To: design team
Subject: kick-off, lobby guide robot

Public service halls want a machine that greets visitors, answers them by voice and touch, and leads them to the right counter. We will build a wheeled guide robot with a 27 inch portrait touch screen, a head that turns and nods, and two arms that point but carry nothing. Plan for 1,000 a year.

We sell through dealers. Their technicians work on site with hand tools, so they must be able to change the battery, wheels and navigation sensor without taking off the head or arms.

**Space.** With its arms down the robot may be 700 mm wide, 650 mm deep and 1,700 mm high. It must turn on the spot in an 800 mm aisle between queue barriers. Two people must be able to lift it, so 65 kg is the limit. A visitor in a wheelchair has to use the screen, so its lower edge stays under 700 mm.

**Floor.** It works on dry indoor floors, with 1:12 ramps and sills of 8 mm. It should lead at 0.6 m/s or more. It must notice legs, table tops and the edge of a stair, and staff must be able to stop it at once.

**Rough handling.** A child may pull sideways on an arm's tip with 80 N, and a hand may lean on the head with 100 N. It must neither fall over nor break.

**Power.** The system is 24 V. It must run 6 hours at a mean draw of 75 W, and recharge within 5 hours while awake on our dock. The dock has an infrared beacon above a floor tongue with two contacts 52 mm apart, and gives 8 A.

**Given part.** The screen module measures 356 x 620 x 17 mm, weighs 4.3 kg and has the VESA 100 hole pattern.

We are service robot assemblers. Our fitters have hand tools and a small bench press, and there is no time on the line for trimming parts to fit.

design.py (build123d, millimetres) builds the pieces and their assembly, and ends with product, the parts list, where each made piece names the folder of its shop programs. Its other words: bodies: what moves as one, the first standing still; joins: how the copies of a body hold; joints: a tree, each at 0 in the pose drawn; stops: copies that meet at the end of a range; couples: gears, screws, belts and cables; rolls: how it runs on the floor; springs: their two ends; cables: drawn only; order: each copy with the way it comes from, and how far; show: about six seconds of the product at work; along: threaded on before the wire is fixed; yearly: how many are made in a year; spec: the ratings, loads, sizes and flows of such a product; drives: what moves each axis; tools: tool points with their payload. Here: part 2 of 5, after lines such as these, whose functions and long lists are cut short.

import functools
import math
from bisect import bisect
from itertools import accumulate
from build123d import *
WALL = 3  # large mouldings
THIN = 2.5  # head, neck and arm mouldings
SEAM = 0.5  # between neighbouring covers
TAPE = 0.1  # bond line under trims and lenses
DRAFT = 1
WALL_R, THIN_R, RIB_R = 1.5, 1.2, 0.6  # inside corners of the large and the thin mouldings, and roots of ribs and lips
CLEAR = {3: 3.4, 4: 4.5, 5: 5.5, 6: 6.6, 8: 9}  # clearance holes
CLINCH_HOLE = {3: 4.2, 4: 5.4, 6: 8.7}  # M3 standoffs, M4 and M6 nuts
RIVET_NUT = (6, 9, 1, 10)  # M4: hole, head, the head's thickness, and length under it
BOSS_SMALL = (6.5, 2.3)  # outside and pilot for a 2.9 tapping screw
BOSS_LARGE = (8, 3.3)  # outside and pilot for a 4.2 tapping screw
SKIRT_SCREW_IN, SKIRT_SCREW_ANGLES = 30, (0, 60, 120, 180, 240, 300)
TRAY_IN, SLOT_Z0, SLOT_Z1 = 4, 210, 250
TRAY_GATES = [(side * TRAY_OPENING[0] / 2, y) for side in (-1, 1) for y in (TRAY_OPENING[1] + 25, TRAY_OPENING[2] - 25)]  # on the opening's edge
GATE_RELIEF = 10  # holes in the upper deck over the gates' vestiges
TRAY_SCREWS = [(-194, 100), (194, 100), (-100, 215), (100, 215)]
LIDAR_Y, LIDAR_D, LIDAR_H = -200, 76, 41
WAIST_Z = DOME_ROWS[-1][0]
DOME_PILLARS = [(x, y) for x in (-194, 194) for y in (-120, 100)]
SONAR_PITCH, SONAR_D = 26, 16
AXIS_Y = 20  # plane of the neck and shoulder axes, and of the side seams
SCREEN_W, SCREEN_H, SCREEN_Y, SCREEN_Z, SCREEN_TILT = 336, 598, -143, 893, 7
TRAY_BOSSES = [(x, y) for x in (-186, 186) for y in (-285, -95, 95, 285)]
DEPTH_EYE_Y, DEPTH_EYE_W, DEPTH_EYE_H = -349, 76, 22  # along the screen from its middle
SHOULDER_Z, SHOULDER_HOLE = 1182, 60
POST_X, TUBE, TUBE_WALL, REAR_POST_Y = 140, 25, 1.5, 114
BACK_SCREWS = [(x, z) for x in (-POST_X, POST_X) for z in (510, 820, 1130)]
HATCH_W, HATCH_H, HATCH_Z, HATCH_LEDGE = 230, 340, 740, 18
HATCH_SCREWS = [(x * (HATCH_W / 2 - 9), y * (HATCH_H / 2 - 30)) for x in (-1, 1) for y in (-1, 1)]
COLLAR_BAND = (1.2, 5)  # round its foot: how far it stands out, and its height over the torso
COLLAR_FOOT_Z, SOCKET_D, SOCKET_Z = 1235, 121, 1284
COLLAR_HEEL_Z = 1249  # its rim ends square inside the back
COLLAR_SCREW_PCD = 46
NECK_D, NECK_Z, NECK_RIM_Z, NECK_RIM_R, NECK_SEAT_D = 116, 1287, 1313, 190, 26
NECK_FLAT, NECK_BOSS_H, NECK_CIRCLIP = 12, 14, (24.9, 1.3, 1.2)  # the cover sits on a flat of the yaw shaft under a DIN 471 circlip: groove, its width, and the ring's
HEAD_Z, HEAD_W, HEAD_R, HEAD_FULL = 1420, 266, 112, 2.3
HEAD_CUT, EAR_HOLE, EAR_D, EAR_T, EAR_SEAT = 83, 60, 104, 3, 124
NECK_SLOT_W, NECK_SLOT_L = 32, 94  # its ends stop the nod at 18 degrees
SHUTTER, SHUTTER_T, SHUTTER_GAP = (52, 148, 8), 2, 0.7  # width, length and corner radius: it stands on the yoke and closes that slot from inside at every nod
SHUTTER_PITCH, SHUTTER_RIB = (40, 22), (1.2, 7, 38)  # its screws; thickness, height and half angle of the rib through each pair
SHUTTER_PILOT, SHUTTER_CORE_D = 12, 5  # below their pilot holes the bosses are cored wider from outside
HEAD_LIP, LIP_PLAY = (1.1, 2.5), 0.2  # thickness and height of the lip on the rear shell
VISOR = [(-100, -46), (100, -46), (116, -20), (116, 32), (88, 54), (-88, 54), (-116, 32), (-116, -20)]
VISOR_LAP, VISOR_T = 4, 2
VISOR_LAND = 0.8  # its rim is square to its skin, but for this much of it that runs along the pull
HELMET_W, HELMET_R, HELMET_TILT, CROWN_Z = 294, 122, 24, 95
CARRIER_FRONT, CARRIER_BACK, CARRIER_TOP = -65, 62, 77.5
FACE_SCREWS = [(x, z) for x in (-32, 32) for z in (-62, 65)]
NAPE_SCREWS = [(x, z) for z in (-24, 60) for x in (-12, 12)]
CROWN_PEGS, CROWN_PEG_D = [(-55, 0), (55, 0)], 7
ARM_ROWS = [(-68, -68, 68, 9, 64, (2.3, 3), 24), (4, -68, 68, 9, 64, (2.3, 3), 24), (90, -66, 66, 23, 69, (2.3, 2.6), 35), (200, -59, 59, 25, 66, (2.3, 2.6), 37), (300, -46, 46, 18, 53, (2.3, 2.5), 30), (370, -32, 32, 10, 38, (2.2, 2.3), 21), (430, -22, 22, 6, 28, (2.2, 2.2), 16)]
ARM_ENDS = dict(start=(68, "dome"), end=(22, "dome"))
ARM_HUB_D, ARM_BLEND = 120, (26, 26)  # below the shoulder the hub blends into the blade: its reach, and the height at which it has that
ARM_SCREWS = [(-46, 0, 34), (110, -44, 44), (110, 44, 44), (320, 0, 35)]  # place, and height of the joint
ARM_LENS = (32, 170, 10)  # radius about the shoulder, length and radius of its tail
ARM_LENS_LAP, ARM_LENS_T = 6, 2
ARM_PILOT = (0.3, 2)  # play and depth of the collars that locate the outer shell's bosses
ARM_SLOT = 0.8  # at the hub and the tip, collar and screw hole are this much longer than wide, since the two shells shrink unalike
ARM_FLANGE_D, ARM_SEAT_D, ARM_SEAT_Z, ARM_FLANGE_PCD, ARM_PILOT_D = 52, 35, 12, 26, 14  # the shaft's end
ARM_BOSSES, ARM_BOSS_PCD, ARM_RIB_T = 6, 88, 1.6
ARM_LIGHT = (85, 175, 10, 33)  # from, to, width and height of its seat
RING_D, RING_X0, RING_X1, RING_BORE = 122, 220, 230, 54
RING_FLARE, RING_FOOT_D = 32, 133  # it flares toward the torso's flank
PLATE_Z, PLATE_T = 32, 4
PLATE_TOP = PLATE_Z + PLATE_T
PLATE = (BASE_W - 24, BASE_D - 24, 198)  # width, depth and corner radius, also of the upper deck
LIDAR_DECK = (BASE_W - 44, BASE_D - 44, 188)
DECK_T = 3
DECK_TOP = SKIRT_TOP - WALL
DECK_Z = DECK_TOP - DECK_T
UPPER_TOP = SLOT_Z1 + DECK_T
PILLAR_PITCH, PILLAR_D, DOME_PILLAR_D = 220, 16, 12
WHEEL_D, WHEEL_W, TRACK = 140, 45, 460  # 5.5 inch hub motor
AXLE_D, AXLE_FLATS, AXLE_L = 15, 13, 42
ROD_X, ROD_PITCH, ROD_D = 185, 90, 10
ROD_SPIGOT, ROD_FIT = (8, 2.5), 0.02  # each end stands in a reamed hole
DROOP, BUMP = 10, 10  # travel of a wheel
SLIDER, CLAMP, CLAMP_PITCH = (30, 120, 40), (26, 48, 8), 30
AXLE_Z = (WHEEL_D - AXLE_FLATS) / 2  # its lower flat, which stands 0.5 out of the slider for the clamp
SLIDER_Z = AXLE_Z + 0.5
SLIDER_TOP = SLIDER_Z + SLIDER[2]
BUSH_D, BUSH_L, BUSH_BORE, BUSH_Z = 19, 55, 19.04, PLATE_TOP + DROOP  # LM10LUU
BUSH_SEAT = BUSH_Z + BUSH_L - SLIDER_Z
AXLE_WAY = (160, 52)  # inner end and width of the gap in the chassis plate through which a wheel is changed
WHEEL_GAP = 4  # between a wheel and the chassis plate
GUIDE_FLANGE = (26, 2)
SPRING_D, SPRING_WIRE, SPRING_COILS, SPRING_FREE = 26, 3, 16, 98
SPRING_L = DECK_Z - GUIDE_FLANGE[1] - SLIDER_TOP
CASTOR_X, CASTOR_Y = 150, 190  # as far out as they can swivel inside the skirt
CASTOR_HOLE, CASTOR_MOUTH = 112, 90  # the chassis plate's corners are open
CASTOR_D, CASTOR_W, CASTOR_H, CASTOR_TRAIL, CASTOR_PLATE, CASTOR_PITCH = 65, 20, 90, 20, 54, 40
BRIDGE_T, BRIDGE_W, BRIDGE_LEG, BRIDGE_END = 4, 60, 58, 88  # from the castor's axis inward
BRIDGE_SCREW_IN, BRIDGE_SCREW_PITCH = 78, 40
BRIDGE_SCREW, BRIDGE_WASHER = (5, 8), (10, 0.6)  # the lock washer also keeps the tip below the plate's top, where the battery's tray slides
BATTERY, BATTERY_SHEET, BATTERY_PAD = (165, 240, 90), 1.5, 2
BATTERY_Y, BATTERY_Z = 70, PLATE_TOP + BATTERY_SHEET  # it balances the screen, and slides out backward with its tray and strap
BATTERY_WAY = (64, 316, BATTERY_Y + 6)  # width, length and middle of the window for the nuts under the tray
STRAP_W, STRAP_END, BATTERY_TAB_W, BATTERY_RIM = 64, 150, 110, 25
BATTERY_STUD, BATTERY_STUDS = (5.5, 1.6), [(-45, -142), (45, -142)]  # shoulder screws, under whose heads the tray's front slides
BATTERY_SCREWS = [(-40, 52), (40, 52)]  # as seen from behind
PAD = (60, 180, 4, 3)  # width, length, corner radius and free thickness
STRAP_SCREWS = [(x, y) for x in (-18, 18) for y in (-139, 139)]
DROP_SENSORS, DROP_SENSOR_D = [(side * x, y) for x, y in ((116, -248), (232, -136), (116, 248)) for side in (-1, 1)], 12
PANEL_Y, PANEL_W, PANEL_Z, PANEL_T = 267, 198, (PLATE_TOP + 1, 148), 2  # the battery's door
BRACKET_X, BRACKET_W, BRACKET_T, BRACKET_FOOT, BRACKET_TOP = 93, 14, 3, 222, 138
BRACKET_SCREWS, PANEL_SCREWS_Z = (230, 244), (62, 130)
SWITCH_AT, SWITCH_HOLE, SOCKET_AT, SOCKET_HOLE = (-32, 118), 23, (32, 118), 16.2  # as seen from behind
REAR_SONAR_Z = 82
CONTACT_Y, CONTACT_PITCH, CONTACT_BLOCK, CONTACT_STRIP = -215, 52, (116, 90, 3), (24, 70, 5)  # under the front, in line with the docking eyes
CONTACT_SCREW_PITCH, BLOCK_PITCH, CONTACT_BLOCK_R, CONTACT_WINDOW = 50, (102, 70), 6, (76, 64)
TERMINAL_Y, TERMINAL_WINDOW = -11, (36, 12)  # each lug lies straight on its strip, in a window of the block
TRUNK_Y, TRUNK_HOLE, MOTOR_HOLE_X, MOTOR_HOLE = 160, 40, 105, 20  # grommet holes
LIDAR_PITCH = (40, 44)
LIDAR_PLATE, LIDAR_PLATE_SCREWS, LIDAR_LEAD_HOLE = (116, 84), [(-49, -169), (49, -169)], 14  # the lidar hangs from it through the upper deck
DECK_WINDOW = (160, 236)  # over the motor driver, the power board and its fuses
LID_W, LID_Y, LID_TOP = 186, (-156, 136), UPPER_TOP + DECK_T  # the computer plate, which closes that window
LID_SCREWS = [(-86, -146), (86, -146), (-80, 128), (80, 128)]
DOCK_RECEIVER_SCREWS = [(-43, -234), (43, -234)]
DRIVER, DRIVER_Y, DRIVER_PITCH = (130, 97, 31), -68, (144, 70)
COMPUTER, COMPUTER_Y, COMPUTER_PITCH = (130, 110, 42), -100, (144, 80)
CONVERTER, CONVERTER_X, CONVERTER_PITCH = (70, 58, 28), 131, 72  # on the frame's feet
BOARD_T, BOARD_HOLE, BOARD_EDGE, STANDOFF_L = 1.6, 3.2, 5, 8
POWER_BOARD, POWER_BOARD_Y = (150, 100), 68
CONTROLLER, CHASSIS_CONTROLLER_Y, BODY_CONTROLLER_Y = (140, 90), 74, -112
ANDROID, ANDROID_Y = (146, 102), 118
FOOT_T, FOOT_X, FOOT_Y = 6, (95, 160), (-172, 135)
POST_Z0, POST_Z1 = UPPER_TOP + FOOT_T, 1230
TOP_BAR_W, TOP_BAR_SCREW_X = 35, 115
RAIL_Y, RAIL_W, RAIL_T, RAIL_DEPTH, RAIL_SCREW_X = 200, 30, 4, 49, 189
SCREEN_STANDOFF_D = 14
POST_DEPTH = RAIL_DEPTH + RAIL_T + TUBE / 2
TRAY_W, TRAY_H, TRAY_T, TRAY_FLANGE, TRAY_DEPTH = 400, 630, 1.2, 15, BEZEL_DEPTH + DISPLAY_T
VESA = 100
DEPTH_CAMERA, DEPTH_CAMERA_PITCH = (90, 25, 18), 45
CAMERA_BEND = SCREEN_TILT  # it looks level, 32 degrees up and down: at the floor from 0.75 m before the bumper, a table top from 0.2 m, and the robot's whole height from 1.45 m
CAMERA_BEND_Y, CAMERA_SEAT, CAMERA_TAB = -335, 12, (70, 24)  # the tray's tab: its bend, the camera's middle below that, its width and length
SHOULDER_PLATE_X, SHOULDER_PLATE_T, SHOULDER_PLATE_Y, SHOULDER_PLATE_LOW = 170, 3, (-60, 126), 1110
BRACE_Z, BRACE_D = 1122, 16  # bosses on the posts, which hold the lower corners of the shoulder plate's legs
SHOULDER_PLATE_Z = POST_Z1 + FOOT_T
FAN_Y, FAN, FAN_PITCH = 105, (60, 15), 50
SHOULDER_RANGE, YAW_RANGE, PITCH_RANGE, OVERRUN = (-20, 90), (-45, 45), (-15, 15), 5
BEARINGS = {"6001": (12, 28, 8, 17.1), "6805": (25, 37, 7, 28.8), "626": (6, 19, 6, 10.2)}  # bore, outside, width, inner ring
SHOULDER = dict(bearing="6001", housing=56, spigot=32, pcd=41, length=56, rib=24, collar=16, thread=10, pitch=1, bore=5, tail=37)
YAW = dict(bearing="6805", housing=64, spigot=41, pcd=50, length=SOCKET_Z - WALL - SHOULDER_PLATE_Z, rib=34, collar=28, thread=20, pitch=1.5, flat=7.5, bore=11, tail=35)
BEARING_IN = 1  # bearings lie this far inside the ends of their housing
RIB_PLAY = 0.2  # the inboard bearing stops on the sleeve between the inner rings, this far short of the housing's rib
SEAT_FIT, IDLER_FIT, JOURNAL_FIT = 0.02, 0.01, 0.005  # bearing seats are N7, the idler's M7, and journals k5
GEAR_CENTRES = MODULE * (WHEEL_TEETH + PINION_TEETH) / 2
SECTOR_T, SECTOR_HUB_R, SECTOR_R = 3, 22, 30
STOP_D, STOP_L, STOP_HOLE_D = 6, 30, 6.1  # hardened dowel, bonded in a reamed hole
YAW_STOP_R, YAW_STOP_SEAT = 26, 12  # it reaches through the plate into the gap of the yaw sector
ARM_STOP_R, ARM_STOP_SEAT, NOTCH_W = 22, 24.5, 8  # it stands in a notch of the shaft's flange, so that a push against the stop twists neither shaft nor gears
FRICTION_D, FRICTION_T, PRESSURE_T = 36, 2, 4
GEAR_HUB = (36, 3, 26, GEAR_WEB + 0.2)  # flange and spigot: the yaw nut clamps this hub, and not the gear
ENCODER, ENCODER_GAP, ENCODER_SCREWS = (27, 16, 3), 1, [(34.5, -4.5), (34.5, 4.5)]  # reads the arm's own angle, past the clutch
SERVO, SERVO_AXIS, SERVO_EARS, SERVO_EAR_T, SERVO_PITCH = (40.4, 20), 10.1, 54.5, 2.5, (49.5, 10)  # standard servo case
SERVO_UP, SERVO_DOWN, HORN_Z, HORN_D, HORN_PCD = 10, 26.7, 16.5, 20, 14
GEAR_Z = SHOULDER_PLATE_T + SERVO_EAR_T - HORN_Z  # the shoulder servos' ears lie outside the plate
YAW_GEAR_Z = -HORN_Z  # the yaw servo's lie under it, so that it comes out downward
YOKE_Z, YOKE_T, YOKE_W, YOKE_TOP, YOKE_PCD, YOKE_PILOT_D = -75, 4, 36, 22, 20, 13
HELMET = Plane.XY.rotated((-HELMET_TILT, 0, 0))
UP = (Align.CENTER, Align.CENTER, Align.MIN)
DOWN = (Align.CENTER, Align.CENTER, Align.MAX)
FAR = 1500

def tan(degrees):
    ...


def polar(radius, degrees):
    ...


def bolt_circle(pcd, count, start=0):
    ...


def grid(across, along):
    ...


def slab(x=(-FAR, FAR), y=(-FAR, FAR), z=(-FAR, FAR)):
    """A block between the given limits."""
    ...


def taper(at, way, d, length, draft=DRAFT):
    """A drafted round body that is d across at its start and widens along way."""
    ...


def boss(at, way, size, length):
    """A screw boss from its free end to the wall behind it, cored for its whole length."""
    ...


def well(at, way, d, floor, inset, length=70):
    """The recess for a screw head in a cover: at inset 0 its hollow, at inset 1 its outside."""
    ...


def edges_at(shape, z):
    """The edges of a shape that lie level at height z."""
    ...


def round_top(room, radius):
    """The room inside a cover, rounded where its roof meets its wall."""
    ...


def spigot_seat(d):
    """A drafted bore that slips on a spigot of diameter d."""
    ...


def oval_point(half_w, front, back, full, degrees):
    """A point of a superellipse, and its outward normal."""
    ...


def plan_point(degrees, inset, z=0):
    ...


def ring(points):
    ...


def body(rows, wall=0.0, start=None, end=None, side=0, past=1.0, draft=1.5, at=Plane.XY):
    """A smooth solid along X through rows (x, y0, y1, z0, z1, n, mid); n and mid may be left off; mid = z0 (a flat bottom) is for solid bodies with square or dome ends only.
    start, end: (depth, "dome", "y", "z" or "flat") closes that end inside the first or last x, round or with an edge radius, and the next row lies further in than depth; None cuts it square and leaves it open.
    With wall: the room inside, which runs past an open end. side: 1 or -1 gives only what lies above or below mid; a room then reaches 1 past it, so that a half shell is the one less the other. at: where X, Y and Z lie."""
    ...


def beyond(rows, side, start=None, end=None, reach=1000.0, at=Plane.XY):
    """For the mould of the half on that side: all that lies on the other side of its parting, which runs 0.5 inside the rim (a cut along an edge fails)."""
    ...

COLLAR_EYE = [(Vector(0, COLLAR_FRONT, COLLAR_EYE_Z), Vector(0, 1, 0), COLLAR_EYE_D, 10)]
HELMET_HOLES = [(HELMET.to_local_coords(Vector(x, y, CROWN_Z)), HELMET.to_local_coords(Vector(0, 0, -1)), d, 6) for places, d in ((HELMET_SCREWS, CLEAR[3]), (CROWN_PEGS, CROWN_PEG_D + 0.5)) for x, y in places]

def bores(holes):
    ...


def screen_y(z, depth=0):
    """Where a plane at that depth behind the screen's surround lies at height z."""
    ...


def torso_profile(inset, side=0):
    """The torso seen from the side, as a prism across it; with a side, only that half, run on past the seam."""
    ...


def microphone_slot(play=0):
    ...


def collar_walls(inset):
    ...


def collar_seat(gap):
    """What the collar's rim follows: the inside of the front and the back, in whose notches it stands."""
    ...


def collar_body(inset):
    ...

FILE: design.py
def moulded_collar():
    with BuildPart() as collar:
        add(collar_body(0))
        add(collar_walls(-COLLAR_BAND[0]) & torso_profile(-COLLAR_BAND[1]))
        add(collar_body(WALL), mode=Mode.SUBTRACT)
        add(collar_walls(WALL - COLLAR_BAND[0]) & torso_profile(THIN - COLLAR_BAND[1]), mode=Mode.SUBTRACT)
        add([collar_seat(SEAM), slab(z=(0, COLLAR_HEEL_Z))], mode=Mode.SUBTRACT)
        with Locations((0, AXIS_Y, SOCKET_Z)):
            Hole(NECK_SEAT_D / 2 + 3, 5)
            with Locations(*bolt_circle(COLLAR_SCREW_PCD, 3, 90)):
                Hole(CLEAR[3] / 2, 5)
    return collar.part


def make_collar():
    with BuildPart() as collar:
        add(moulded_collar())
        add(bores(COLLAR_EYE), mode=Mode.SUBTRACT)
    return collar.part


def neck_hollow():
    """The dish in the neck cover's rim, which follows the head."""
    return Solid.make_cylinder(NECK_RIM_R, 400, Plane((-200, 0, NECK_RIM_Z - NECK_Z + NECK_RIM_R), z_dir=(1, 0, 0)))


def make_neck_cover():
    with BuildPart() as cover:
        add(taper((0, 0, 0), (0, 0, 1), NECK_D - 2, 45, 2))
        fillet(cover.edges().sort_by(Axis.Z)[0], 4)
        add(taper((0, 0, THIN), (0, 0, 1), NECK_D - 2 - 2 * THIN, 45, 2), mode=Mode.SUBTRACT)
        add(neck_hollow(), mode=Mode.SUBTRACT)
        add(taper((0, 0, NECK_BOSS_H), (0, 0, -1), NECK_SEAT_D + 2 * THIN, NECK_BOSS_H - 1))
        fillet(edges_at(cover, THIN), THIN_R)
        flat = Pos(0, -NECK_FLAT - TAPE) * Rot(0.6, 0, 0) * slab(y=(-FAR, 0))
        add(spigot_seat(NECK_SEAT_D).cut(flat), mode=Mode.SUBTRACT)  # on the yaw shaft
    return cover.part


def spun(width, radius, full, inset, start, sweep):
    """A superellipse turned about the pitch axis, from the angle start (0 to the back, 90 up) through sweep."""
    with BuildPart() as body:
        with BuildSketch(Plane.XY.rotated((start, 0, 0))):
            with BuildLine():
                points = [oval_point(width / 2, radius, radius, full, a) for a in range(0, 181, 6)]
                ends = Spline(*[p - n * inset for p, n in points], tangents=[(0, 1), (0, -1)])
                Line(ends @ 1, ends @ 0)
            make_face()
        revolve(axis=Axis.X, revolution_arc=sweep)
    return body.part


@functools.cache
def head_body(inset, side):
    """The front (side -1) or the rear (side 1) half of the head."""
    return spun(HEAD_W, HEAD_R, HEAD_FULL, inset, 90 * -side, 180)


def head_lap(inset, height):
    """The head's section at the seam, drawn forward."""
    with BuildPart(mode=Mode.PRIVATE) as prism:
        extrude(head_body(inset, 1).faces().filter_by(Plane.XZ), amount=height, dir=(0, -1, 0))
    return prism.part


def head_openings():
    """What is cut from either half's rim: the crown, the ears and the neck's slot."""
    with BuildPart() as slot:
        with BuildSketch(Plane.XY.offset(-HEAD_R - 20)) as outline:
            wide, narrow, end = NECK_SLOT_W / 2 + 1, NECK_SLOT_W / 2 - 0.5, NECK_SLOT_L / 2
            Polygon((-wide, 0), (-narrow, -end), (narrow, -end), (wide, 0), (narrow, end), (-narrow, end), align=None)
            fillet([v for v in outline.vertices() if abs(v.Y) > 1], 14)
        extrude(amount=50)
    return [slab(z=(HEAD_CUT, FAR)), Solid.make_cylinder(EAR_HOLE / 2, 2 * HEAD_W, Plane((-HEAD_W, 0, 0), z_dir=(1, 0, 0))), slot.part]


@functools.cache
def shutter_body(inset):
    return spun(HEAD_W, HEAD_R, HEAD_FULL, THIN + SHUTTER_GAP + inset, 180, 180)


SHUTTER_SCREWS = grid(*SHUTTER_PITCH)


def shutter_cores(grow):
    return [taper((x, y, YOKE_Z - SHUTTER_PILOT), (0, 0, -1), SHUTTER_CORE_D + grow, HEAD_R + YOKE_Z, 0.6) for x, y in SHUTTER_SCREWS]


def make_neck_shutter():
    thickness, height, half = SHUTTER_RIB
    root, reach = HEAD_R - THIN - SHUTTER_GAP - SHUTTER_T, HEAD_R + YOKE_Z
    with BuildPart() as shutter:
        with BuildSketch():
            RectangleRounded(*SHUTTER)
            Circle(NECK_SEAT_D / 2 + SEAM, mode=Mode.SUBTRACT)
        extrude(amount=-HEAD_R)
        add(shutter_body(0), mode=Mode.INTERSECT)
        add(shutter_body(SHUTTER_T), mode=Mode.SUBTRACT)
        with BuildSketch(Plane.XZ.rotated((-half, 0, 0))):
            with Locations((0, height / 2 - root)):
                with GridLocations(SHUTTER_PITCH[0], 0, 2, 1):
                    Trapezoid(thickness + 2 * height * tan(DRAFT), height, 90 - DRAFT)
        revolve(axis=Axis.X, revolution_arc=2 * half)
        add([taper((x, y, YOKE_Z), (0, 0, -1), BOSS_LARGE[0], reach, 0.6) & shutter_body(SHUTTER_T / 2) for x, y in SHUTTER_SCREWS])
        add([taper((x, y, YOKE_Z), (0, 0, -1), BOSS_LARGE[1], SHUTTER_PILOT + 1, -0.6) for x, y in SHUTTER_SCREWS], mode=Mode.SUBTRACT)
        add(shutter_cores(0), mode=Mode.SUBTRACT)
    return shutter.part


def visor_zone(grow):
    with BuildPart() as zone:
        with BuildSketch(Plane.XZ.offset(10)) as outline:
            Polygon(*VISOR, align=None)
            fillet(outline.vertices(), 22)
            if grow:
                offset(amount=grow)
        extrude(amount=HEAD_R + 20)
    return zone.part


def make_face_shell():
    with BuildPart() as face:
        add(head_body(0, -1))
        add(head_body(THIN, -1), mode=Mode.SUBTRACT)
        add(head_lap(THIN - HEAD_LIP[0] - LIP_PLAY, HEAD_LIP[1] + LIP_PLAY), mode=Mode.SUBTRACT)
        for opening in (*head_openings(), visor_zone(0)):
            add(opening, mode=Mode.SUBTRACT)
        add([boss((x, CARRIER_FRONT, z), (0, -1, 0), BOSS_SMALL, 32) & head_body(THIN / 2, -1) for x, z in FACE_SCREWS])
    return face.part


def make_visor():
    with BuildPart() as visor:
        skin = (head_body(THIN + TAPE, -1) & visor_zone(VISOR_LAP + VISOR_LAND)).faces().filter_by(GeomType.REVOLUTION)
        thicken(skin, amount=-VISOR_T)
        add(visor_zone(VISOR_LAP), mode=Mode.INTERSECT)
    return visor.part


def nape_wells(inset):
    return [well((x, CARRIER_BACK, z), (0, 1, 0), 8.5, THIN, inset) for x, z in NAPE_SCREWS]


def make_rear_head_shell():
    with BuildPart() as shell:
        add(head_body(0, 1))
        add(head_lap(THIN - HEAD_LIP[0], HEAD_LIP[1]))
        add(head_body(THIN, 1), mode=Mode.SUBTRACT)
        add(head_lap(THIN, HEAD_LIP[1]), mode=Mode.SUBTRACT)
        for opening in head_openings():
            add(opening, mode=Mode.SUBTRACT)
        add([w & head_body(THIN / 2, 1) for w in nape_wells(1)])
        fillet([edge for well_wall in shell.faces().filter_by(GeomType.CONE) for edge in well_wall.edges().filter_by(GeomType.BSPLINE)], THIN_R)
        add(nape_wells(0), mode=Mode.SUBTRACT)
        add([taper((x, CARRIER_BACK - 1, z), (0, 1, 0), CLEAR[3], 5) for x, z in NAPE_SCREWS], mode=Mode.SUBTRACT)
    return shell.part


@functools.cache
def ear_body(inset):
    """The head's flank about the pitch axis, which here is z."""
    with BuildPart() as ear:
        with BuildSketch(Plane.XZ):
            with BuildLine():
                points = [oval_point(HEAD_R, HEAD_W / 2, HEAD_W / 2, HEAD_FULL, a) for a in range(90, 41, -6)]
                flank = Spline(*[p - n * inset for p, n in points])
                Polyline(flank @ 1, (0, (flank @ 1).Y), flank @ 0)
            make_face()
        revolve(axis=Axis.Z)
    return ear.part


def make_ear_lens():
    with BuildPart() as lens:
        add(ear_body(-EAR_T))
        add(ear_body(-TAPE), mode=Mode.SUBTRACT)
        Cylinder(EAR_D / 2, HEAD_W, align=UP, mode=Mode.INTERSECT)
        add(boss((0, 0, EAR_SEAT), (0, 0, 1), (EAR_HOLE - 1, EAR_HOLE - 4.5), 12) & ear_body(-EAR_T / 2))  # locates the lens and holds its light
    return lens.part


@functools.cache
def helmet_body(inset):
    """In the helmet's frame: its brim lies on z = 0."""
    return spun(HELMET_W, HELMET_R, 2, inset, 0, 180).cut(HELMET.to_local_coords(slab(z=(CROWN_Z - inset, FAR))))


def moulded_helmet():
    return helmet_body(0).cut(round_top(helmet_body(THIN), 2 * THIN))


def make_helmet():
    with BuildPart() as helmet:
        add(moulded_helmet())
        add(bores(HELMET_HOLES), mode=Mode.SUBTRACT)
    return helmet.part


@functools.cache
def crown_body(inset):
    return spun(HELMET_W, HELMET_R, 2, inset, 0, 180)


def make_crown_cap():
    rim = math.sqrt(1 - ((CROWN_Z + 1) / HELMET_R) ** 2)
    with BuildPart() as cap:
        add(crown_body(0) & slab(z=(CROWN_Z, FAR)))
        add(crown_body(THIN), mode=Mode.SUBTRACT)
        with BuildSketch():
            Ellipse(rim * HELMET_W / 2, rim * HELMET_R)
        extrude(amount=HELMET_R + 5, mode=Mode.INTERSECT)
        add([boss((x, y, CROWN_Z - 5), (0, 0, 1), (CROWN_PEG_D, 3.8), 28) & crown_body(THIN / 2) for x, y in CROWN_PEGS])
    return cap.part


def arm_hub(inset):
    """Round at its face, and drawn out toward the tip as it nears the blade."""
    reach, height = ARM_BLEND
    rings = []
    for z in (inset + (height - inset) * k / 8 for k in range(9)):
        points = []
        for angle in range(180, 540, 15):
            flare = reach * max(math.cos(math.radians(angle)), 0) ** 2
            radius, slope = ARM_HUB_D / 2 + z * tan(2) + flare * (z / height) ** 4, 4 * flare * z**3 / height**4
            points.append(Vector(*polar(radius - inset * math.hypot(1, slope), angle), z))
        rings.append(ring(points))
    return Solid.make_loft(rings)


@functools.cache
def arm_body(inset, side):
    """The outer (side 1) or the inner (side -1) half of the arm; the inner one carries the hub."""
    blade = body(ARM_ROWS, inset, side=side, **ARM_ENDS)
    if side > 0:
        return blade
    return blade.fuse(arm_hub(inset).cut(beyond(ARM_ROWS, -1, **ARM_ENDS)))


def arm_lens_zone(grow):
    radius, length, tail = ARM_LENS
    spread = math.degrees(math.asin((radius - tail) / length))
    head, end = Vector(polar(radius + grow, 90 - spread)), Vector(polar(tail + grow, 90 - spread)) + Vector(length, 0)
    with BuildPart() as zone:
        with BuildSketch(Plane.XY.offset(45)):
            with BuildLine():
                ThreePointArc(head, (-radius - grow, 0), (head.X, -head.Y))
                ThreePointArc(end, (length + tail + grow, 0), (end.X, -end.Y))
                Line(head, end)
                Line((head.X, -head.Y), (end.X, -end.Y))
            make_face()
        extrude(amount=60)
    return zone.part


def make_outer_arm_shell():
    with BuildPart() as shell:
        add(arm_body(0, 1))
        add(arm_body(THIN, 1), mode=Mode.SUBTRACT)
        add(arm_lens_zone(-ARM_LENS_LAP), mode=Mode.SUBTRACT)
        add([boss((x, y, z), (0, 0, 1), BOSS_SMALL, 36) & arm_body(THIN / 2, 1) for x, y, z in ARM_SCREWS])
    return shell.part


def arm_wells(inset):
    return [well((x, y, z), (0, 0, -1), 6.5, 2, inset, 45) for x, y, z in ARM_SCREWS]


ARM_BOSS_PLACES = bolt_circle(ARM_BOSS_PCD, ARM_BOSSES, 180 / ARM_BOSSES)


def make_inner_arm_shell():
    play, depth = ARM_PILOT
    with BuildPart() as shell:
        add(arm_body(0, -1))
        hub_wall = shell.faces().sort_by(Axis.Z)[1]
        fillet(hub_wall.edges().sort_by(Axis.Z)[-1], THIN_R)
        add(arm_body(THIN, -1), mode=Mode.SUBTRACT)
        with BuildSketch(Plane.XZ):  # a cove rounds the hub's floor into its wall
            with Locations((ARM_HUB_D / 2 - THIN - THIN_R + 0.2, THIN + THIN_R)):
                Rectangle(1.5 * THIN_R, 1.5 * THIN_R, align=(Align.MIN, Align.MAX))
                Circle(THIN_R, mode=Mode.SUBTRACT)
        revolve(axis=Axis.Z)
        add([w & arm_body(THIN / 2, side) for w in arm_wells(1) for side in (-1, 1)])
        add([taper((x, y, z + depth), (0, 0, -1), BOSS_SMALL[0] + 3.4, depth + 1, 0.6) for x, y, z in ARM_SCREWS])
        start, end, width, height = ARM_LIGHT
        with BuildPart(mode=Mode.PRIVATE) as ribs:
            with BuildSketch(Plane.XY.offset(height)):
                with Locations(*[((start + end) / 2, y) for y in (-width / 2 + 1, width / 2 - 1)]):
                    Rectangle(end - start, 1.4)
            extrude(amount=-20, taper=-0.6)
        add([rib & arm_body(THIN / 2, -1) for rib in ribs.solids()])
        rib_h = ARM_SEAT_Z - THIN / 2
        with BuildPart(mode=Mode.PRIVATE) as hub_ribs:  # a ring through the bosses, and a rib from each to the hub's wall
            with BuildSketch(Plane.XY.offset(ARM_SEAT_Z)):
                with PolarLocations(ARM_BOSS_PCD / 2, ARM_BOSSES, 180 / ARM_BOSSES):
                    Rectangle((ARM_HUB_D - ARM_BOSS_PCD) / 2 - 0.6, ARM_RIB_T, align=(Align.MIN, Align.CENTER))
            extrude(amount=-rib_h, taper=-0.6)
            add(boss((0, 0, ARM_SEAT_Z), (0, 0, -1), (ARM_BOSS_PCD + ARM_RIB_T, ARM_BOSS_PCD - ARM_RIB_T), rib_h))
            add([taper((x, y, ARM_SEAT_Z), (0, 0, -1), BOSS_LARGE[0] + 0.5, rib_h, 0.6) for x, y in ARM_BOSS_PLACES])
        add(hub_ribs.part)
        add([taper((x, y, ARM_SEAT_Z), (0, 0, -1), BOSS_LARGE[1], ARM_SEAT_Z - 2, -0.6) for x, y in ARM_BOSS_PLACES], mode=Mode.SUBTRACT)
        add(arm_wells(0), mode=Mode.SUBTRACT)
        for x, y, z in ARM_SCREWS:
            for d, length in ((BOSS_SMALL[0] + play, depth), (CLEAR[3], depth + 3)):
                with BuildSketch(Plane.XY.offset(z + depth)):
                    with Locations((x, y)):
                        if y:
                            Circle(d / 2)
                        else:
                            SlotCenterToCenter(ARM_SLOT, d)
                extrude(amount=-length, taper=0.6, mode=Mode.SUBTRACT)
        with Locations((0, 0, THIN)):
            Hole(ARM_FLANGE_D / 2 + 1, THIN)
    return shell.part


def make_arm_lens():
    with BuildPart() as lens:
        add(arm_body(-ARM_LENS_T - TAPE, 1) & arm_lens_zone(0))
        add(arm_body(-TAPE, 1), mode=Mode.SUBTRACT)
    return lens.part


def ring_body(inset):
    height = RING_X1 - RING_X0
    return taper((0, 0, height - inset), (0, 0, -1), RING_D - 2 * inset * tan(45 - RING_FLARE / 2), height, RING_FLARE)


def make_shoulder_ring():
    height = RING_X1 - RING_X0
    with BuildPart() as ring_cover:
        add(ring_body(0))
        fillet(ring_cover.edges().sort_by(Axis.Z)[-1], 3)
        add(taper((0, 0, 0), (0, 0, 1), RING_FOOT_D, height, -DRAFT), mode=Mode.INTERSECT)
        add(ring_body(THIN), mode=Mode.SUBTRACT)
        add(taper((0, 0, 0), (0, 0, 1), RING_BORE + 2 * THIN, height - 1))
        fillet(edges_at(ring_cover, height - THIN), THIN_R)
        add(spigot_seat(RING_BORE), mode=Mode.SUBTRACT)  # bonded on the shoulder housing
    return ring_cover.part


# Chassis and frame


def bent_section(line, thickness, radius):
    """The section of a sheet that is bent along a centre line."""
    points = [Vector(p) for p in line]
    ways = [(b - a).normalized() for a, b in zip(points, points[1:])]
    lefts = [Vector(-w.Y, w.X) for w in ways]
    shifts = [shift * thickness / 2 for shift in (lefts[0], *((a + b) / (1 + a.dot(b)) for a, b in zip(lefts, lefts[1:])), lefts[-1])]
    with BuildSketch(mode=Mode.PRIVATE) as sheet:
        Polygon(*[p - s for p, s in zip(points, shifts)], *[p + s for p, s in zip(points, shifts)][::-1], align=None)
        for corner, shift, before, after in zip(points[1:], shifts[1:], ways, ways[1:]):
            inward = shift * math.copysign(1, before.cross(after).Z)
            fillet(sheet.vertices().sort_by_distance(corner + inward)[0], radius)
            fillet(sheet.vertices().sort_by_distance(corner - inward)[0], radius + thickness)
    return sheet.sketch


def circles(places, d):
    """Discs of one diameter at the given places."""
    return [Pos(p[0], p[1]) * Face(Wire.make_circle(d / 2)) for p in places]


def shifted(places, x=0, y=0):
    return [(p[0] + x, p[1] + y) for p in places]


def board_holes(size):
    return grid(size[0] - 2 * BOARD_EDGE, size[1] - 2 * BOARD_EDGE)


PILLARS = grid(PILLAR_PITCH, PILLAR_PITCH)
RODS = [(side * ROD_X, y * ROD_PITCH / 2) for side in (1, -1) for y in (-1, 1)]
CASTORS = [(x * CASTOR_X, y * CASTOR_Y) for y in (-1, 1) for x in (-1, 1)]
CORNERS = [Pos(x, y) * Rot(0, 0, turn) for (x, y), turn in zip(CASTORS, (180, 270, 90, 0))]  # x and y of each point outward
BRIDGE_SCREWS = [p for way in (-1, 1) for p in ((-BRIDGE_SCREW_IN, way * BRIDGE_SCREW_PITCH / 2), (way * BRIDGE_SCREW_PITCH / 2, -BRIDGE_SCREW_IN))]
BRIDGE_FEET = [tuple((corner * Pos(p)).position)[:2] for corner in CORNERS for p in BRIDGE_SCREWS]
SKIRT_SCREWS = [tuple(plan_point(a, SKIRT_SCREW_IN))[:2] for a in SKIRT_SCREW_ANGLES]
DRIVER_SCREWS = shifted(grid(*DRIVER_PITCH), y=DRIVER_Y)
LIDAR_SCREWS = shifted(grid(*LIDAR_PITCH), y=LIDAR_Y)
COMPUTER_SCREWS = shifted(grid(*COMPUTER_PITCH), y=COMPUTER_Y)
CONVERTER_SCREWS = grid(2 * CONVERTER_X, CONVERTER_PITCH)
POWER_BOARD_SCREWS = shifted(board_holes(POWER_BOARD), y=POWER_BOARD_Y)
CHASSIS_CONTROLLER_SCREWS = shifted(board_holes(CONTROLLER), y=CHASSIS_CONTROLLER_Y)
TRAY_BOARD_SCREWS = shifted(board_holes(CONTROLLER), y=BODY_CONTROLLER_Y) + shifted(board_holes(ANDROID), y=ANDROID_Y)
RAIL_SCREWS = grid(2 * RAIL_SCREW_X, 2 * RAIL_Y)
DEPTH_CAMERA_SCREWS = [(x * DEPTH_CAMERA_PITCH / 2, 0) for x in (-1, 1)]
STRIPS = [(x * CONTACT_PITCH / 2, 0) for x in (-1, 1)]
TERMINALS = shifted(STRIPS, y=TERMINAL_Y)
CONTACT_SCREWS = grid(CONTACT_PITCH, CONTACT_SCREW_PITCH)
BLOCK_SCREWS = shifted(grid(*BLOCK_PITCH), y=CONTACT_Y)
STUD_PLACES = shifted(BATTERY_STUDS, y=BATTERY_Y)
BRACKET_FEET = [(x, y) for x in (-BRACKET_X, BRACKET_X) for y in BRACKET_SCREWS]
PANEL_SCREWS = [(x, z) for x in (-BRACKET_X, BRACKET_X) for z in PANEL_SCREWS_Z]
PANEL = Plane((0, PANEL_Y, 0), (-1, 0, 0), (0, 1, 0))


def castor_opening():
    """Room for a castor to swivel, and for its bridge to go in from below."""
    inner = BRIDGE_LEG + 1.5 * BRIDGE_T + 0.5
    with BuildSketch(mode=Mode.PRIVATE) as opening:
        Circle(CASTOR_HOLE / 2)
        Rectangle(CASTOR_HOLE, CASTOR_MOUTH, rotation=45, align=(Align.MIN, Align.CENTER))
        with PolarLocations(inner / 2, 2, 180, 90, endpoint=True):
            RectangleRounded(inner, BRIDGE_W + 2, 1)
    return opening.sketch


def make_chassis_plate():
    with BuildPart() as plate:
        with BuildSketch():
            RectangleRounded(*PLATE)
            with GridLocations(TRACK + WHEEL_W, 0, 2, 1):
                RectangleRounded(2 * (WHEEL_W + WHEEL_GAP), WHEEL_D + WHEEL_GAP, 8, mode=Mode.SUBTRACT)
            with GridLocations(AXLE_WAY[0] + TRACK / 2, 0, 2, 1):
                RectangleRounded(TRACK / 2 - AXLE_WAY[0], AXLE_WAY[1], 4, mode=Mode.SUBTRACT)
            with Locations(*CORNERS):
                add(castor_opening(), mode=Mode.SUBTRACT)
            with Locations((0, BATTERY_WAY[2])):
                RectangleRounded(*BATTERY_WAY[:2], 6, mode=Mode.SUBTRACT)
            with Locations((0, CONTACT_Y)):
                RectangleRounded(*CONTACT_WINDOW, 6, mode=Mode.SUBTRACT)
            for places, d in ((PILLARS, CLEAR[8]), (RODS, ROD_SPIGOT[0]), (BRIDGE_FEET, BRIDGE_SCREW[0]), (STUD_PLACES + BRACKET_FEET + BLOCK_SCREWS, 4), (DROP_SENSORS, DROP_SENSOR_D)):
                add(circles(places, d), mode=Mode.SUBTRACT)
        extrude(amount=PLATE_T)
    return plate.part


def make_castor_bridge():
    """Two legs at right angles, whose feet hook under the chassis plate."""
    foot, top = PLATE_Z - BRIDGE_T / 2, CASTOR_H + BRIDGE_T / 2
    with BuildPart() as bridge:
        for plane in (Plane.XZ, Plane.YZ):
            with BuildSketch(plane):
                add(bent_section([(-BRIDGE_END, foot), (-BRIDGE_LEG, foot), (-BRIDGE_LEG, top), (BRIDGE_W / 2, top)], BRIDGE_T, BRIDGE_T))
            extrude(amount=BRIDGE_W / 2, both=True)
        with BuildSketch():
            with Locations(((BRIDGE_W / 2 - BRIDGE_END) / 2,) * 2):
                RectangleRounded(BRIDGE_END + BRIDGE_W / 2, BRIDGE_END + BRIDGE_W / 2, 8)
            add(circles(BRIDGE_SCREWS, CLEAR[5]) + circles(grid(CASTOR_PITCH, CASTOR_PITCH), CLINCH_HOLE[6]), mode=Mode.SUBTRACT)
        extrude(amount=2 * CASTOR_H, mode=Mode.INTERSECT)
    return bridge.part

AXLE_GROOVE = (AXLE_D + 0.1, AXLE_Z + AXLE_FLATS - SLIDER_Z)  # width and depth
ROD_CLEAR, ROD_THREAD, CLAMP_THREAD = 12, 14, 18


def make_wheel_slider():
    """Built with its underside up."""
    with BuildPart() as slider:
        Box(*SLIDER, align=DOWN)
        Box(SLIDER[0], *AXLE_GROOVE, align=DOWN, mode=Mode.SUBTRACT)
        with GridLocations(0, ROD_PITCH, 1, 2):
            CounterBoreHole(ROD_CLEAR / 2, BUSH_BORE / 2, BUSH_SEAT)
            Cone(BUSH_BORE / 2, BUSH_BORE / 2 + 0.45, 0.45, align=DOWN, mode=Mode.SUBTRACT)
        with GridLocations(0, CLAMP_PITCH, 1, 2):
            Hole(3, CLAMP_THREAD)
    return slider.part


def make_axle_clamp():
    with BuildPart() as clamp:
        with BuildSketch():
            RectangleRounded(*CLAMP[:2], 4)
            with GridLocations(0, CLAMP_PITCH, 1, 2):
                Circle(CLEAR[6] / 2, mode=Mode.SUBTRACT)
        extrude(amount=CLAMP[2])
    return clamp.part


def turned(outside, inside=()):
    """A round piece from its outer and inner profiles of (diameter, z), both rising."""
    inside = inside or [(0, outside[0][1]), (0, outside[-1][1])]
    with BuildPart() as piece:
        with BuildSketch(Plane.XZ):
            Polygon(*[(d / 2, z) for d, z in (*outside, *inside[::-1])], align=None)
        revolve(axis=Axis.Z)
    return piece.part


GUIDE_L = DECK_Z - SLIDER_TOP - BUMP
GUIDE_PROFILE = [(BUSH_D - 2, -GUIDE_L), (BUSH_D, 1 - GUIDE_L), (BUSH_D, -GUIDE_FLANGE[1]), (GUIDE_FLANGE[0], -GUIDE_FLANGE[1]), (GUIDE_FLANGE[0], 0)]
GUIDE_BORE = ROD_D + 0.3


def make_spring_guide():
    """Seats and guides the spring, and stops the wheel's rise."""
    with BuildPart() as guide:
        add(turned(GUIDE_PROFILE))
        Hole(GUIDE_BORE / 2)
    return guide.part


def make_wheel_spring():
    with BuildPart() as spring:
        Cylinder(SPRING_D / 2, SPRING_L, align=UP)
        Hole(SPRING_D / 2 - SPRING_WIRE)
    return spring.part


def tapped_bar(d, length, thread, depth):
    with BuildPart() as bar:
        Cylinder(d / 2, length, align=UP)
        with Locations((0, 0, 0), (0, 0, length)):
            Hole(thread / 2, depth)
    return bar.part


def make_guide_rod():
    length, (d, spigot) = DECK_Z - PLATE_TOP, ROD_SPIGOT
    end = [(d - ROD_FIT - 0.8, -spigot), (d - ROD_FIT, 0.4 - spigot), (d - ROD_FIT, 0), (ROD_D, 0)]
    with BuildPart() as rod:
        add(turned(end + [(across, length - z) for across, z in end[::-1]]))
        with Locations((0, 0, -spigot), (0, 0, length + spigot)):
            Hole(2.5, ROD_THREAD)
    return rod.part


DECK_PILLAR = (PILLAR_D, DECK_Z - PLATE_TOP, 8, 26)  # diameter, length, thread and its depth
DOME_PILLAR = (DOME_PILLAR_D, WAIST_Z - WALL - UPPER_TOP, 6, 16)
SPACER_L, SPACER_WALL = SLOT_Z1 - DECK_TOP, 3


def make_deck_pillar():
    return tapped_bar(*DECK_PILLAR)


def make_dome_pillar():
    return tapped_bar(*DOME_PILLAR)


def make_deck_spacer():
    with BuildPart() as spacer:
        Cylinder(PILLAR_D / 2, SPACER_L, align=UP)
        Hole(PILLAR_D / 2 - SPACER_WALL)
    return spacer.part


def make_battery_tray():
    """Built about the battery's middle; its tail ends in a lip that the rear panel is screwed to."""
    t = BATTERY_SHEET
    side, tail = BATTERY[0] / 2 + 0.5 + t / 2, PANEL_Y - PANEL_T - BATTERY_Y
    with BuildPart() as tray:
        with BuildSketch(Plane.XZ):
            add(bent_section([(-side, BATTERY_RIM), (-side, t / 2), (side, t / 2), (side, BATTERY_RIM)], t, t))
        extrude(amount=BATTERY[1] / 2, both=True)
        with BuildSketch(Plane.YZ):
            add(bent_section([(-STRAP_END, t / 2), (tail - t / 2, t / 2), (tail - t / 2, BATTERY_RIM)], t, t))
        extrude(amount=BATTERY_TAB_W / 2, both=True)
        with BuildSketch():
            add(circles(STRAP_SCREWS, CLINCH_HOLE[4]))
            with Locations(*shifted(BATTERY_STUDS, y=-6)):
                SlotCenterToCenter(12, BATTERY_STUD[0] + 0.5, rotation=90)
            with Locations((0, (STRAP_END + tail) / 2)):
                RectangleRounded(70, 24, 10)  # a grip to pull it by
        extrude(amount=t, mode=Mode.SUBTRACT)
        with BuildSketch(Plane.XZ.offset(-tail)):
            add(circles(shifted(BATTERY_SCREWS, y=-PLATE_TOP), CLINCH_HOLE[4]))
        extrude(amount=t, mode=Mode.SUBTRACT)
    return tray.part


def make_battery_strap():
    t = BATTERY_SHEET
    leg, top = BATTERY[1] / 2 + 0.5 + t / 2, BATTERY[2] + BATTERY_PAD + t / 2
    with BuildPart() as strap:
        with BuildSketch(Plane.YZ):
            add(bent_section([(-STRAP_END, t / 2), (-leg, t / 2), (-leg, top), (leg, top), (leg, t / 2), (STRAP_END, t / 2)], t, t))
        extrude(amount=STRAP_W / 2, both=True)
        with Locations(*STRAP_SCREWS):
            Hole(CLEAR[4] / 2, 5)
    return strap.part


def make_battery_pad():
    with BuildPart() as pad:
        with BuildSketch():
            RectangleRounded(*PAD[:3])
        extrude(amount=PAD[3])
    return pad.part


def make_panel_bracket():
    foot, upright = PLATE_TOP + BRACKET_T / 2, PANEL_Y - PANEL_T - BRACKET_T / 2
    with BuildPart() as bracket:
        with BuildSketch(Plane.YZ):
            add(bent_section([(BRACKET_FOOT, foot), (upright, foot), (upright, BRACKET_TOP)], BRACKET_T, BRACKET_T))
        extrude(amount=BRACKET_W / 2, both=True)
        with Locations(*[(0, y, foot) for y in BRACKET_SCREWS]):
            Hole(CLEAR[4] / 2, BRACKET_T)
        with BuildSketch(PANEL.offset(-PANEL_T)):
            add(circles([(0, z) for z in PANEL_SCREWS_Z], 4))
        extrude(amount=-BRACKET_T, mode=Mode.SUBTRACT)
    return bracket.part


def make_rear_panel():
    with BuildPart() as panel:
        with BuildSketch(PANEL):
            with Locations((0, sum(PANEL_Z) / 2)):
                RectangleRounded(PANEL_W, PANEL_Z[1] - PANEL_Z[0], 8)
            for places, d in (([SWITCH_AT], SWITCH_HOLE), ([SOCKET_AT], SOCKET_HOLE), (PANEL_SCREWS + BATTERY_SCREWS, CLEAR[4]),
                              ([(x * SONAR_PITCH / 2, REAR_SONAR_Z) for x in (-1, 1)], SONAR_D + 0.2)):
                add(circles(places, d), mode=Mode.SUBTRACT)
        extrude(amount=-PANEL_T)
    return panel.part


def make_contact_block():
    with BuildPart() as block:
        with BuildSketch():
            RectangleRounded(*CONTACT_BLOCK[:2], CONTACT_BLOCK_R)
            add(circles(CONTACT_SCREWS + grid(*BLOCK_PITCH), CLEAR[4]), mode=Mode.SUBTRACT)
            with Locations(*STRIPS):
                SlotOverall(*TERMINAL_WINDOW, rotation=90, mode=Mode.SUBTRACT)
        extrude(amount=CONTACT_BLOCK[2])
    return block.part


def make_contact_strip():
    with BuildPart() as strip:
        with BuildSketch():
            RectangleRounded(*CONTACT_STRIP[:2], 8)
            with Locations((0, -CONTACT_SCREW_PITCH / 2), (0, TERMINAL_Y), (0, CONTACT_SCREW_PITCH / 2)):
                Circle(2, mode=Mode.SUBTRACT)
        extrude(amount=CONTACT_STRIP[2])
    return strip.part


def make_lidar_deck():
    holes = [(PILLARS, CLEAR[8]), (RODS, ROD_SPIGOT[0]), (SKIRT_SCREWS + TRAY_SCREWS + DRIVER_SCREWS, CLINCH_HOLE[4]), (POWER_BOARD_SCREWS, CLINCH_HOLE[3]),
             (DOCK_RECEIVER_SCREWS, CLEAR[3]), ([(0, TRUNK_Y)], TRUNK_HOLE), ([(-MOTOR_HOLE_X, 0), (MOTOR_HOLE_X, 0)], MOTOR_HOLE)]
    with BuildPart() as deck:
        with BuildSketch():
            RectangleRounded(*LIDAR_DECK)
            for places, d in holes:
                add(circles(places, d), mode=Mode.SUBTRACT)
        extrude(amount=DECK_T)
    return deck.part


def make_upper_deck():
    holes = [(PILLARS, CLEAR[8]), (DOME_PILLARS, CLEAR[6]), (LID_SCREWS + LIDAR_PLATE_SCREWS, CLINCH_HOLE[4]), (COMPUTER_SCREWS[::2], 10),
             (TRAY_GATES, GATE_RELIEF), ([(0, TRUNK_Y)], TRUNK_HOLE), ([(0, LIDAR_Y)], LIDAR_D + 2)]
    with BuildPart() as deck:
        with BuildSketch():
            RectangleRounded(*PLATE)
            RectangleRounded(*DECK_WINDOW, 5, mode=Mode.SUBTRACT)
            for places, d in holes:
                add(circles(places, d), mode=Mode.SUBTRACT)
        extrude(amount=DECK_T)
    return deck.part


def make_lidar_plate():
    with BuildPart() as plate:
        with BuildSketch():
            with Locations((0, LIDAR_Y)):
                RectangleRounded(*LIDAR_PLATE, 6)
            for places, d in ((LIDAR_PLATE_SCREWS, CLEAR[4]), (LIDAR_SCREWS, CLEAR[3]), ([(0, LIDAR_Y)], LIDAR_LEAD_HOLE)):
                add(circles(places, d), mode=Mode.SUBTRACT)
        extrude(amount=DECK_T)
    return plate.part


def make_computer_plate():
    with BuildPart() as plate:
        with BuildSketch():
            with Locations((0, sum(LID_Y) / 2)):
                RectangleRounded(LID_W, LID_Y[1] - LID_Y[0], 6)
            for places, d in ((LID_SCREWS, CLEAR[4]), (COMPUTER_SCREWS, CLINCH_HOLE[4]), (CHASSIS_CONTROLLER_SCREWS, CLINCH_HOLE[3])):
                add(circles(places, d), mode=Mode.SUBTRACT)
        extrude(amount=DECK_T)
    return plate.part


def make_frame_foot():
    with BuildPart() as foot:
        with BuildSketch(Plane.XY.offset(-FOOT_T / 2)):
            with Locations((sum(FOOT_X) / 2, sum(FOOT_Y) / 2)):
                RectangleRounded(FOOT_X[1] - FOOT_X[0], FOOT_Y[1] - FOOT_Y[0], 6)
            add(circles(PILLARS[2:], CLEAR[8]) + circles(CONVERTER_SCREWS[2:], 4), mode=Mode.SUBTRACT)
            add(circles([(POST_X, screen_y(POST_Z0, POST_DEPTH)), (POST_X, REAR_POST_Y)], 8), mode=Mode.SUBTRACT)  # vents for the posts
        extrude(amount=FOOT_T)
    return foot.part


def tube(length):
    with BuildPart() as post:
        with BuildSketch(Plane.XY.offset(-length / 2)):
            RectangleRounded(TUBE, TUBE, 2 * TUBE_WALL)
            RectangleRounded(TUBE - 2 * TUBE_WALL, TUBE - 2 * TUBE_WALL, TUBE_WALL, mode=Mode.SUBTRACT)
        extrude(amount=length)
    return post.part


TOP_BAR_Y = (screen_y(POST_Z1, POST_DEPTH), REAR_POST_Y)
POST_MID = (POST_Z0 + POST_Z1) / 2
REAR_POST_L = POST_Z1 - POST_Z0
FRONT_POST_L = REAR_POST_L * math.hypot(1, tan(SCREEN_TILT))
CROSS_TUBE_L = 2 * POST_X - TUBE
REAR_POST_HOLES = [(Vector(0, TUBE / 2, z - POST_MID), Vector(0, -1, 0), RIVET_NUT[0], 8) for x, z in BACK_SCREWS if x > 0]
BRACES_Y = (screen_y(BRACE_Z, POST_DEPTH), REAR_POST_Y)
SHOULDER_BOSS = (BRACE_D, SHOULDER_PLATE_X - POST_X - TUBE / 2, 6)  # diameter, length and thread
SCREEN_STANDOFF = (SCREEN_STANDOFF_D, RAIL_DEPTH - TRAY_DEPTH - TRAY_T, 6)
CROSS_TUBE_VENT = [(Vector(0, -TUBE / 2, 0), Vector(0, 1, 0), 5, 6)]


def make_front_post():
    with BuildPart() as post:
        add(tube(FRONT_POST_L + 10))
        Box(2 * TUBE, 300, REAR_POST_L, rotation=(SCREEN_TILT, 0, 0), mode=Mode.INTERSECT)
    return post.part


def make_rear_post():
    with BuildPart() as post:
        add(tube(REAR_POST_L))
        add(bores(REAR_POST_HOLES), mode=Mode.SUBTRACT)
    return post.part


def make_cross_tube():
    with BuildPart() as cross:
        add(tube(CROSS_TUBE_L))
        add(bores(CROSS_TUBE_VENT), mode=Mode.SUBTRACT)
    return cross.part


def make_top_bar():
    with BuildPart() as bar:
        with BuildSketch():
            RectangleRounded(2 * POST_X + TOP_BAR_W, TOP_BAR_W, 4)
            with GridLocations(2 * TOP_BAR_SCREW_X, 0, 2, 1):
                Circle(3, mode=Mode.SUBTRACT)
        extrude(amount=FOOT_T)
    return bar.part


def tapped_sleeve(d, length, thread):
    with BuildPart() as bar:
        Cylinder(d / 2, length, align=UP)
        Hole(thread / 2)
    return bar.part


def make_shoulder_boss():
    return tapped_sleeve(*SHOULDER_BOSS)


def make_screen_standoff():
    return tapped_sleeve(*SCREEN_STANDOFF)


def make_screen_rail():
    with BuildPart() as rail:
        with BuildSketch():
            RectangleRounded(2 * RAIL_SCREW_X + SCREEN_STANDOFF_D + 2, RAIL_W, 3)
            with GridLocations(2 * RAIL_SCREW_X, 0, 2, 1):
                Circle(CLEAR[6] / 2, mode=Mode.SUBTRACT)
        extrude(amount=-RAIL_T)
    return rail.part


CAMERA_ON_TRAY = Pos(0, CAMERA_BEND_Y) * Rot(CAMERA_BEND, 0, 0) * Pos(0, -CAMERA_SEAT)


def make_display_tray():
    """The display lies on z = 0, and the flanges point to the back."""
    side = (TRAY_W - TRAY_T) / 2
    with BuildPart() as tray:
        with BuildSketch(Plane.XZ):
            add(bent_section([(-side, -TRAY_FLANGE), (-side, -TRAY_T / 2), (side, -TRAY_T / 2), (side, -TRAY_FLANGE)], TRAY_T, TRAY_T))
        extrude(amount=TRAY_H / 2, both=True)
        with BuildSketch(Plane.YZ):
            bend = Vector(CAMERA_BEND_Y + TRAY_T / 2 * tan(CAMERA_BEND / 2), -TRAY_T / 2)
            add(bent_section([(10 - TRAY_H / 2, bend.Y), bend, bend - Vector(polar(CAMERA_TAB[1], CAMERA_BEND))], TRAY_T, TRAY_T))
        extrude(amount=CAMERA_TAB[0] / 2, both=True)
        with Locations(*[CAMERA_ON_TRAY * Pos(p) for p in DEPTH_CAMERA_SCREWS]):
            Hole(CLEAR[3] / 2, 2 * TRAY_T)
        with BuildSketch():
            with GridLocations(250, 190, 2, 2):
                RectangleRounded(80, 160, 12)
            with GridLocations(170, 520, 2, 2):
                RectangleRounded(140, 70, 12)
            RectangleRounded(70, 60, 10)  # the display's socket
            for places, d in ((TRAY_BOSSES, 4.8), (grid(VESA, VESA), CLEAR[4]), (RAIL_SCREWS, CLEAR[6]), (TRAY_BOARD_SCREWS, CLINCH_HOLE[3])):
                add(circles(places, d))
        extrude(amount=-TRAY_T, mode=Mode.SUBTRACT)
    return tray.part


def make_camera_window():
    with BuildPart() as window:
        with BuildSketch():
            SlotOverall(DEPTH_EYE_W - TAPE, DEPTH_EYE_H - TAPE)
        extrude(amount=-WALL)
    return window.part


def make_microphone_insert():
    with BuildPart() as insert:
        with BuildSketch():
            add(microphone_slot(TAPE))
            with GridLocations(30, 0, 4, 1):
                Circle(1.25, mode=Mode.SUBTRACT)  # sound ports
        extrude(amount=-WALL)
    return insert.part


def make_hatch():
    with BuildPart() as hatch:
        with BuildSketch():
            RectangleRounded(HATCH_W, HATCH_H, 14)
            add(circles(HATCH_SCREWS, 4.8) + circles(shifted(grid(FAN_PITCH, FAN_PITCH), y=FAN_Y), 5.2), mode=Mode.SUBTRACT)
            for k in range(-3, 4):
                with Locations((0, FAN_Y + 8 * k)):
                    SlotOverall(2 * math.sqrt(28**2 - (8 * k) ** 2), 4, mode=Mode.SUBTRACT)
            with Locations((0, -FAN_Y)):
                with GridLocations(70, 9, 2, 7):
                    SlotOverall(60, 4, mode=Mode.SUBTRACT)
        extrude(amount=-WALL)
    return hatch.part


# Shoulder and yaw units
YAW_UNIT = Plane((0, AXIS_Y, SHOULDER_PLATE_Z), (0, -1, 0), (0, 0, 1))
SHOULDER_UNITS = [Plane((side * SHOULDER_PLATE_X, AXIS_Y, SHOULDER_Z), (0, 0, 1), (side, 0, 0)) for side in (1, -1)]
SERVO_MID = SERVO_AXIS - SERVO[0] / 2
SERVO_SCREWS = shifted(grid(*SERVO_PITCH), x=SERVO_MID)
SERVO_SEATS = [Plane((-GEAR_CENTRES, 0, z + HORN_Z), (0, 1, 0), (0, 0, -1)).location for z in (GEAR_Z, GEAR_Z, YAW_GEAR_Z)]
SHOULDER_PLATE_SCREWS = [(x, y) for x in (-TOP_BAR_SCREW_X, TOP_BAR_SCREW_X) for y in TOP_BAR_Y]
STEP_Z = {"shoulder": GEAR_Z + FRICTION_T, "yaw": YAW_GEAR_Z + GEAR_HUB[1] + SECTOR_T}  # where the hub's hexagon begins, and where the sector meets the spacer
ARM_STOP_ANGLE = sum(SHOULDER_RANGE) / 2  # a housing has a hole for the stop pin at this angle to each side, one for each arm
NOTCH_ANGLE = SHOULDER_RANGE[1] - ARM_STOP_ANGLE + OVERRUN - math.degrees((NOTCH_W - STOP_D) / 2 / ARM_STOP_R)  # to the middle of each round end


def servo_cutout():
    with BuildSketch(mode=Mode.PRIVATE) as cutout:
        with Locations((SERVO_MID, 0)):
            RectangleRounded(SERVO[0] + 0.5, SERVO[1] + 0.5, 1)
        add(circles(SERVO_SCREWS, 3))
    return cutout.sketch


def make_shoulder_plate():
    t = SHOULDER_PLATE_T
    side, top = SHOULDER_PLATE_X + t / 2, SHOULDER_PLATE_Z + t / 2
    with BuildPart() as plate:
        with BuildSketch(Plane.XZ.offset(-SHOULDER_PLATE_Y[1])):
            add(bent_section([(-side, SHOULDER_PLATE_LOW), (-side, top), (side, top), (side, SHOULDER_PLATE_LOW)], t, t))
        extrude(amount=SHOULDER_PLATE_Y[1] - SHOULDER_PLATE_Y[0])
        for plane, unit in ((YAW_UNIT, YAW), *((p, SHOULDER) for p in SHOULDER_UNITS)):
            with BuildSketch(plane):
                Circle(unit["spigot"] / 2 + 0.1)
                add(circles(bolt_circle(unit["pcd"], 4, 45), CLEAR[4]))
                if unit is YAW:
                    add(circles([(YAW_STOP_R, 0)], STOP_D + 0.2))
                else:
                    add(circles(ENCODER_SCREWS, 3))
                    add(circles([tuple(plane.to_local_coords(Vector(0, y, BRACE_Z))) for y in BRACES_Y], CLEAR[6]))
                add(servo_cutout().rotate(Axis.Z, 90).moved(Pos(-GEAR_CENTRES, 0)))
            extrude(amount=t, mode=Mode.SUBTRACT)
        with BuildSketch(Plane.XY.offset(SHOULDER_PLATE_Z)):
            add(circles(SHOULDER_PLATE_SCREWS, CLEAR[6]))
            with Locations((-85, 30), (85, 30)):
                RectangleRounded(44, 100, 14)  # cable ways
            with Locations((0, SHOULDER_PLATE_Y[0])):
                RectangleRounded(80, 26, 6)
        extrude(amount=t, mode=Mode.SUBTRACT)
    return plate.part


def housing_profiles(unit):
    """A spigot for the plate, a bearing seat at each end and a rib between them."""
    _, ring_d, width, _ = BEARINGS[unit["bearing"]]
    seat = ring_d - SEAT_FIT
    d, spigot, length, depth = unit["housing"], unit["spigot"], unit["length"], BEARING_IN + width
    nose = [(d, length - 0.5), (d - 1, length)]
    if unit is SHOULDER:
        step = RING_X0 - SHOULDER_PLATE_X
        nose = [(d, step), (RING_BORE, step), (RING_BORE, length - 0.5), (RING_BORE - 1, length)]
    outside = [(spigot - 1, 0), (spigot, 0.5), (spigot, SHOULDER_PLATE_T), (d - 1, SHOULDER_PLATE_T), (d, SHOULDER_PLATE_T + 0.5), *nose]
    inside = [(ring_d + 1, 0), (seat, 0.5), (seat, depth + RIB_PLAY), (unit["rib"], depth + RIB_PLAY), (unit["rib"], length - depth), (seat, length - depth), (seat, length - 0.5), (ring_d + 1, length)]
    return outside, inside


def housing_threads(unit):
    feet = [(Vector(x, y, SHOULDER_PLATE_T), Vector(0, 0, 1), 4, 11) for x, y in bolt_circle(unit["pcd"], 4, 45)]
    return feet + [(Vector(x, y, unit["length"]), Vector(0, 0, -1), 3, 9) for x, y in bolt_circle(COLLAR_SCREW_PCD, 3, 180) if unit is YAW]


def stop_seats(unit):
    if unit is YAW:
        return [(Vector(YAW_STOP_R, 0, SHOULDER_PLATE_T), Vector(0, 0, 1), STOP_HOLE_D, YAW_STOP_SEAT)]
    return [(Vector(*polar(ARM_STOP_R, way * ARM_STOP_ANGLE), unit["length"]), Vector(0, 0, -1), STOP_HOLE_D, ARM_STOP_SEAT) for way in (-1, 1)]


def joint_housing(unit):
    with BuildPart() as housing:
        add(turned(*housing_profiles(unit)))
        add(bores(housing_threads(unit) + stop_seats(unit)), mode=Mode.SUBTRACT)
        add([Solid.make_cone(d / 2, 0, 0.3 * d, Plane(mouth + way * depth, z_dir=way)) for mouth, way, d, depth in stop_seats(unit)], mode=Mode.SUBTRACT)  # drill points
    return housing.part


def make_shoulder_housing():
    return joint_housing(SHOULDER)


def make_yaw_housing():
    return joint_housing(YAW)


def unit_step(unit):
    return STEP_Z["shoulder" if unit is SHOULDER else "yaw"]
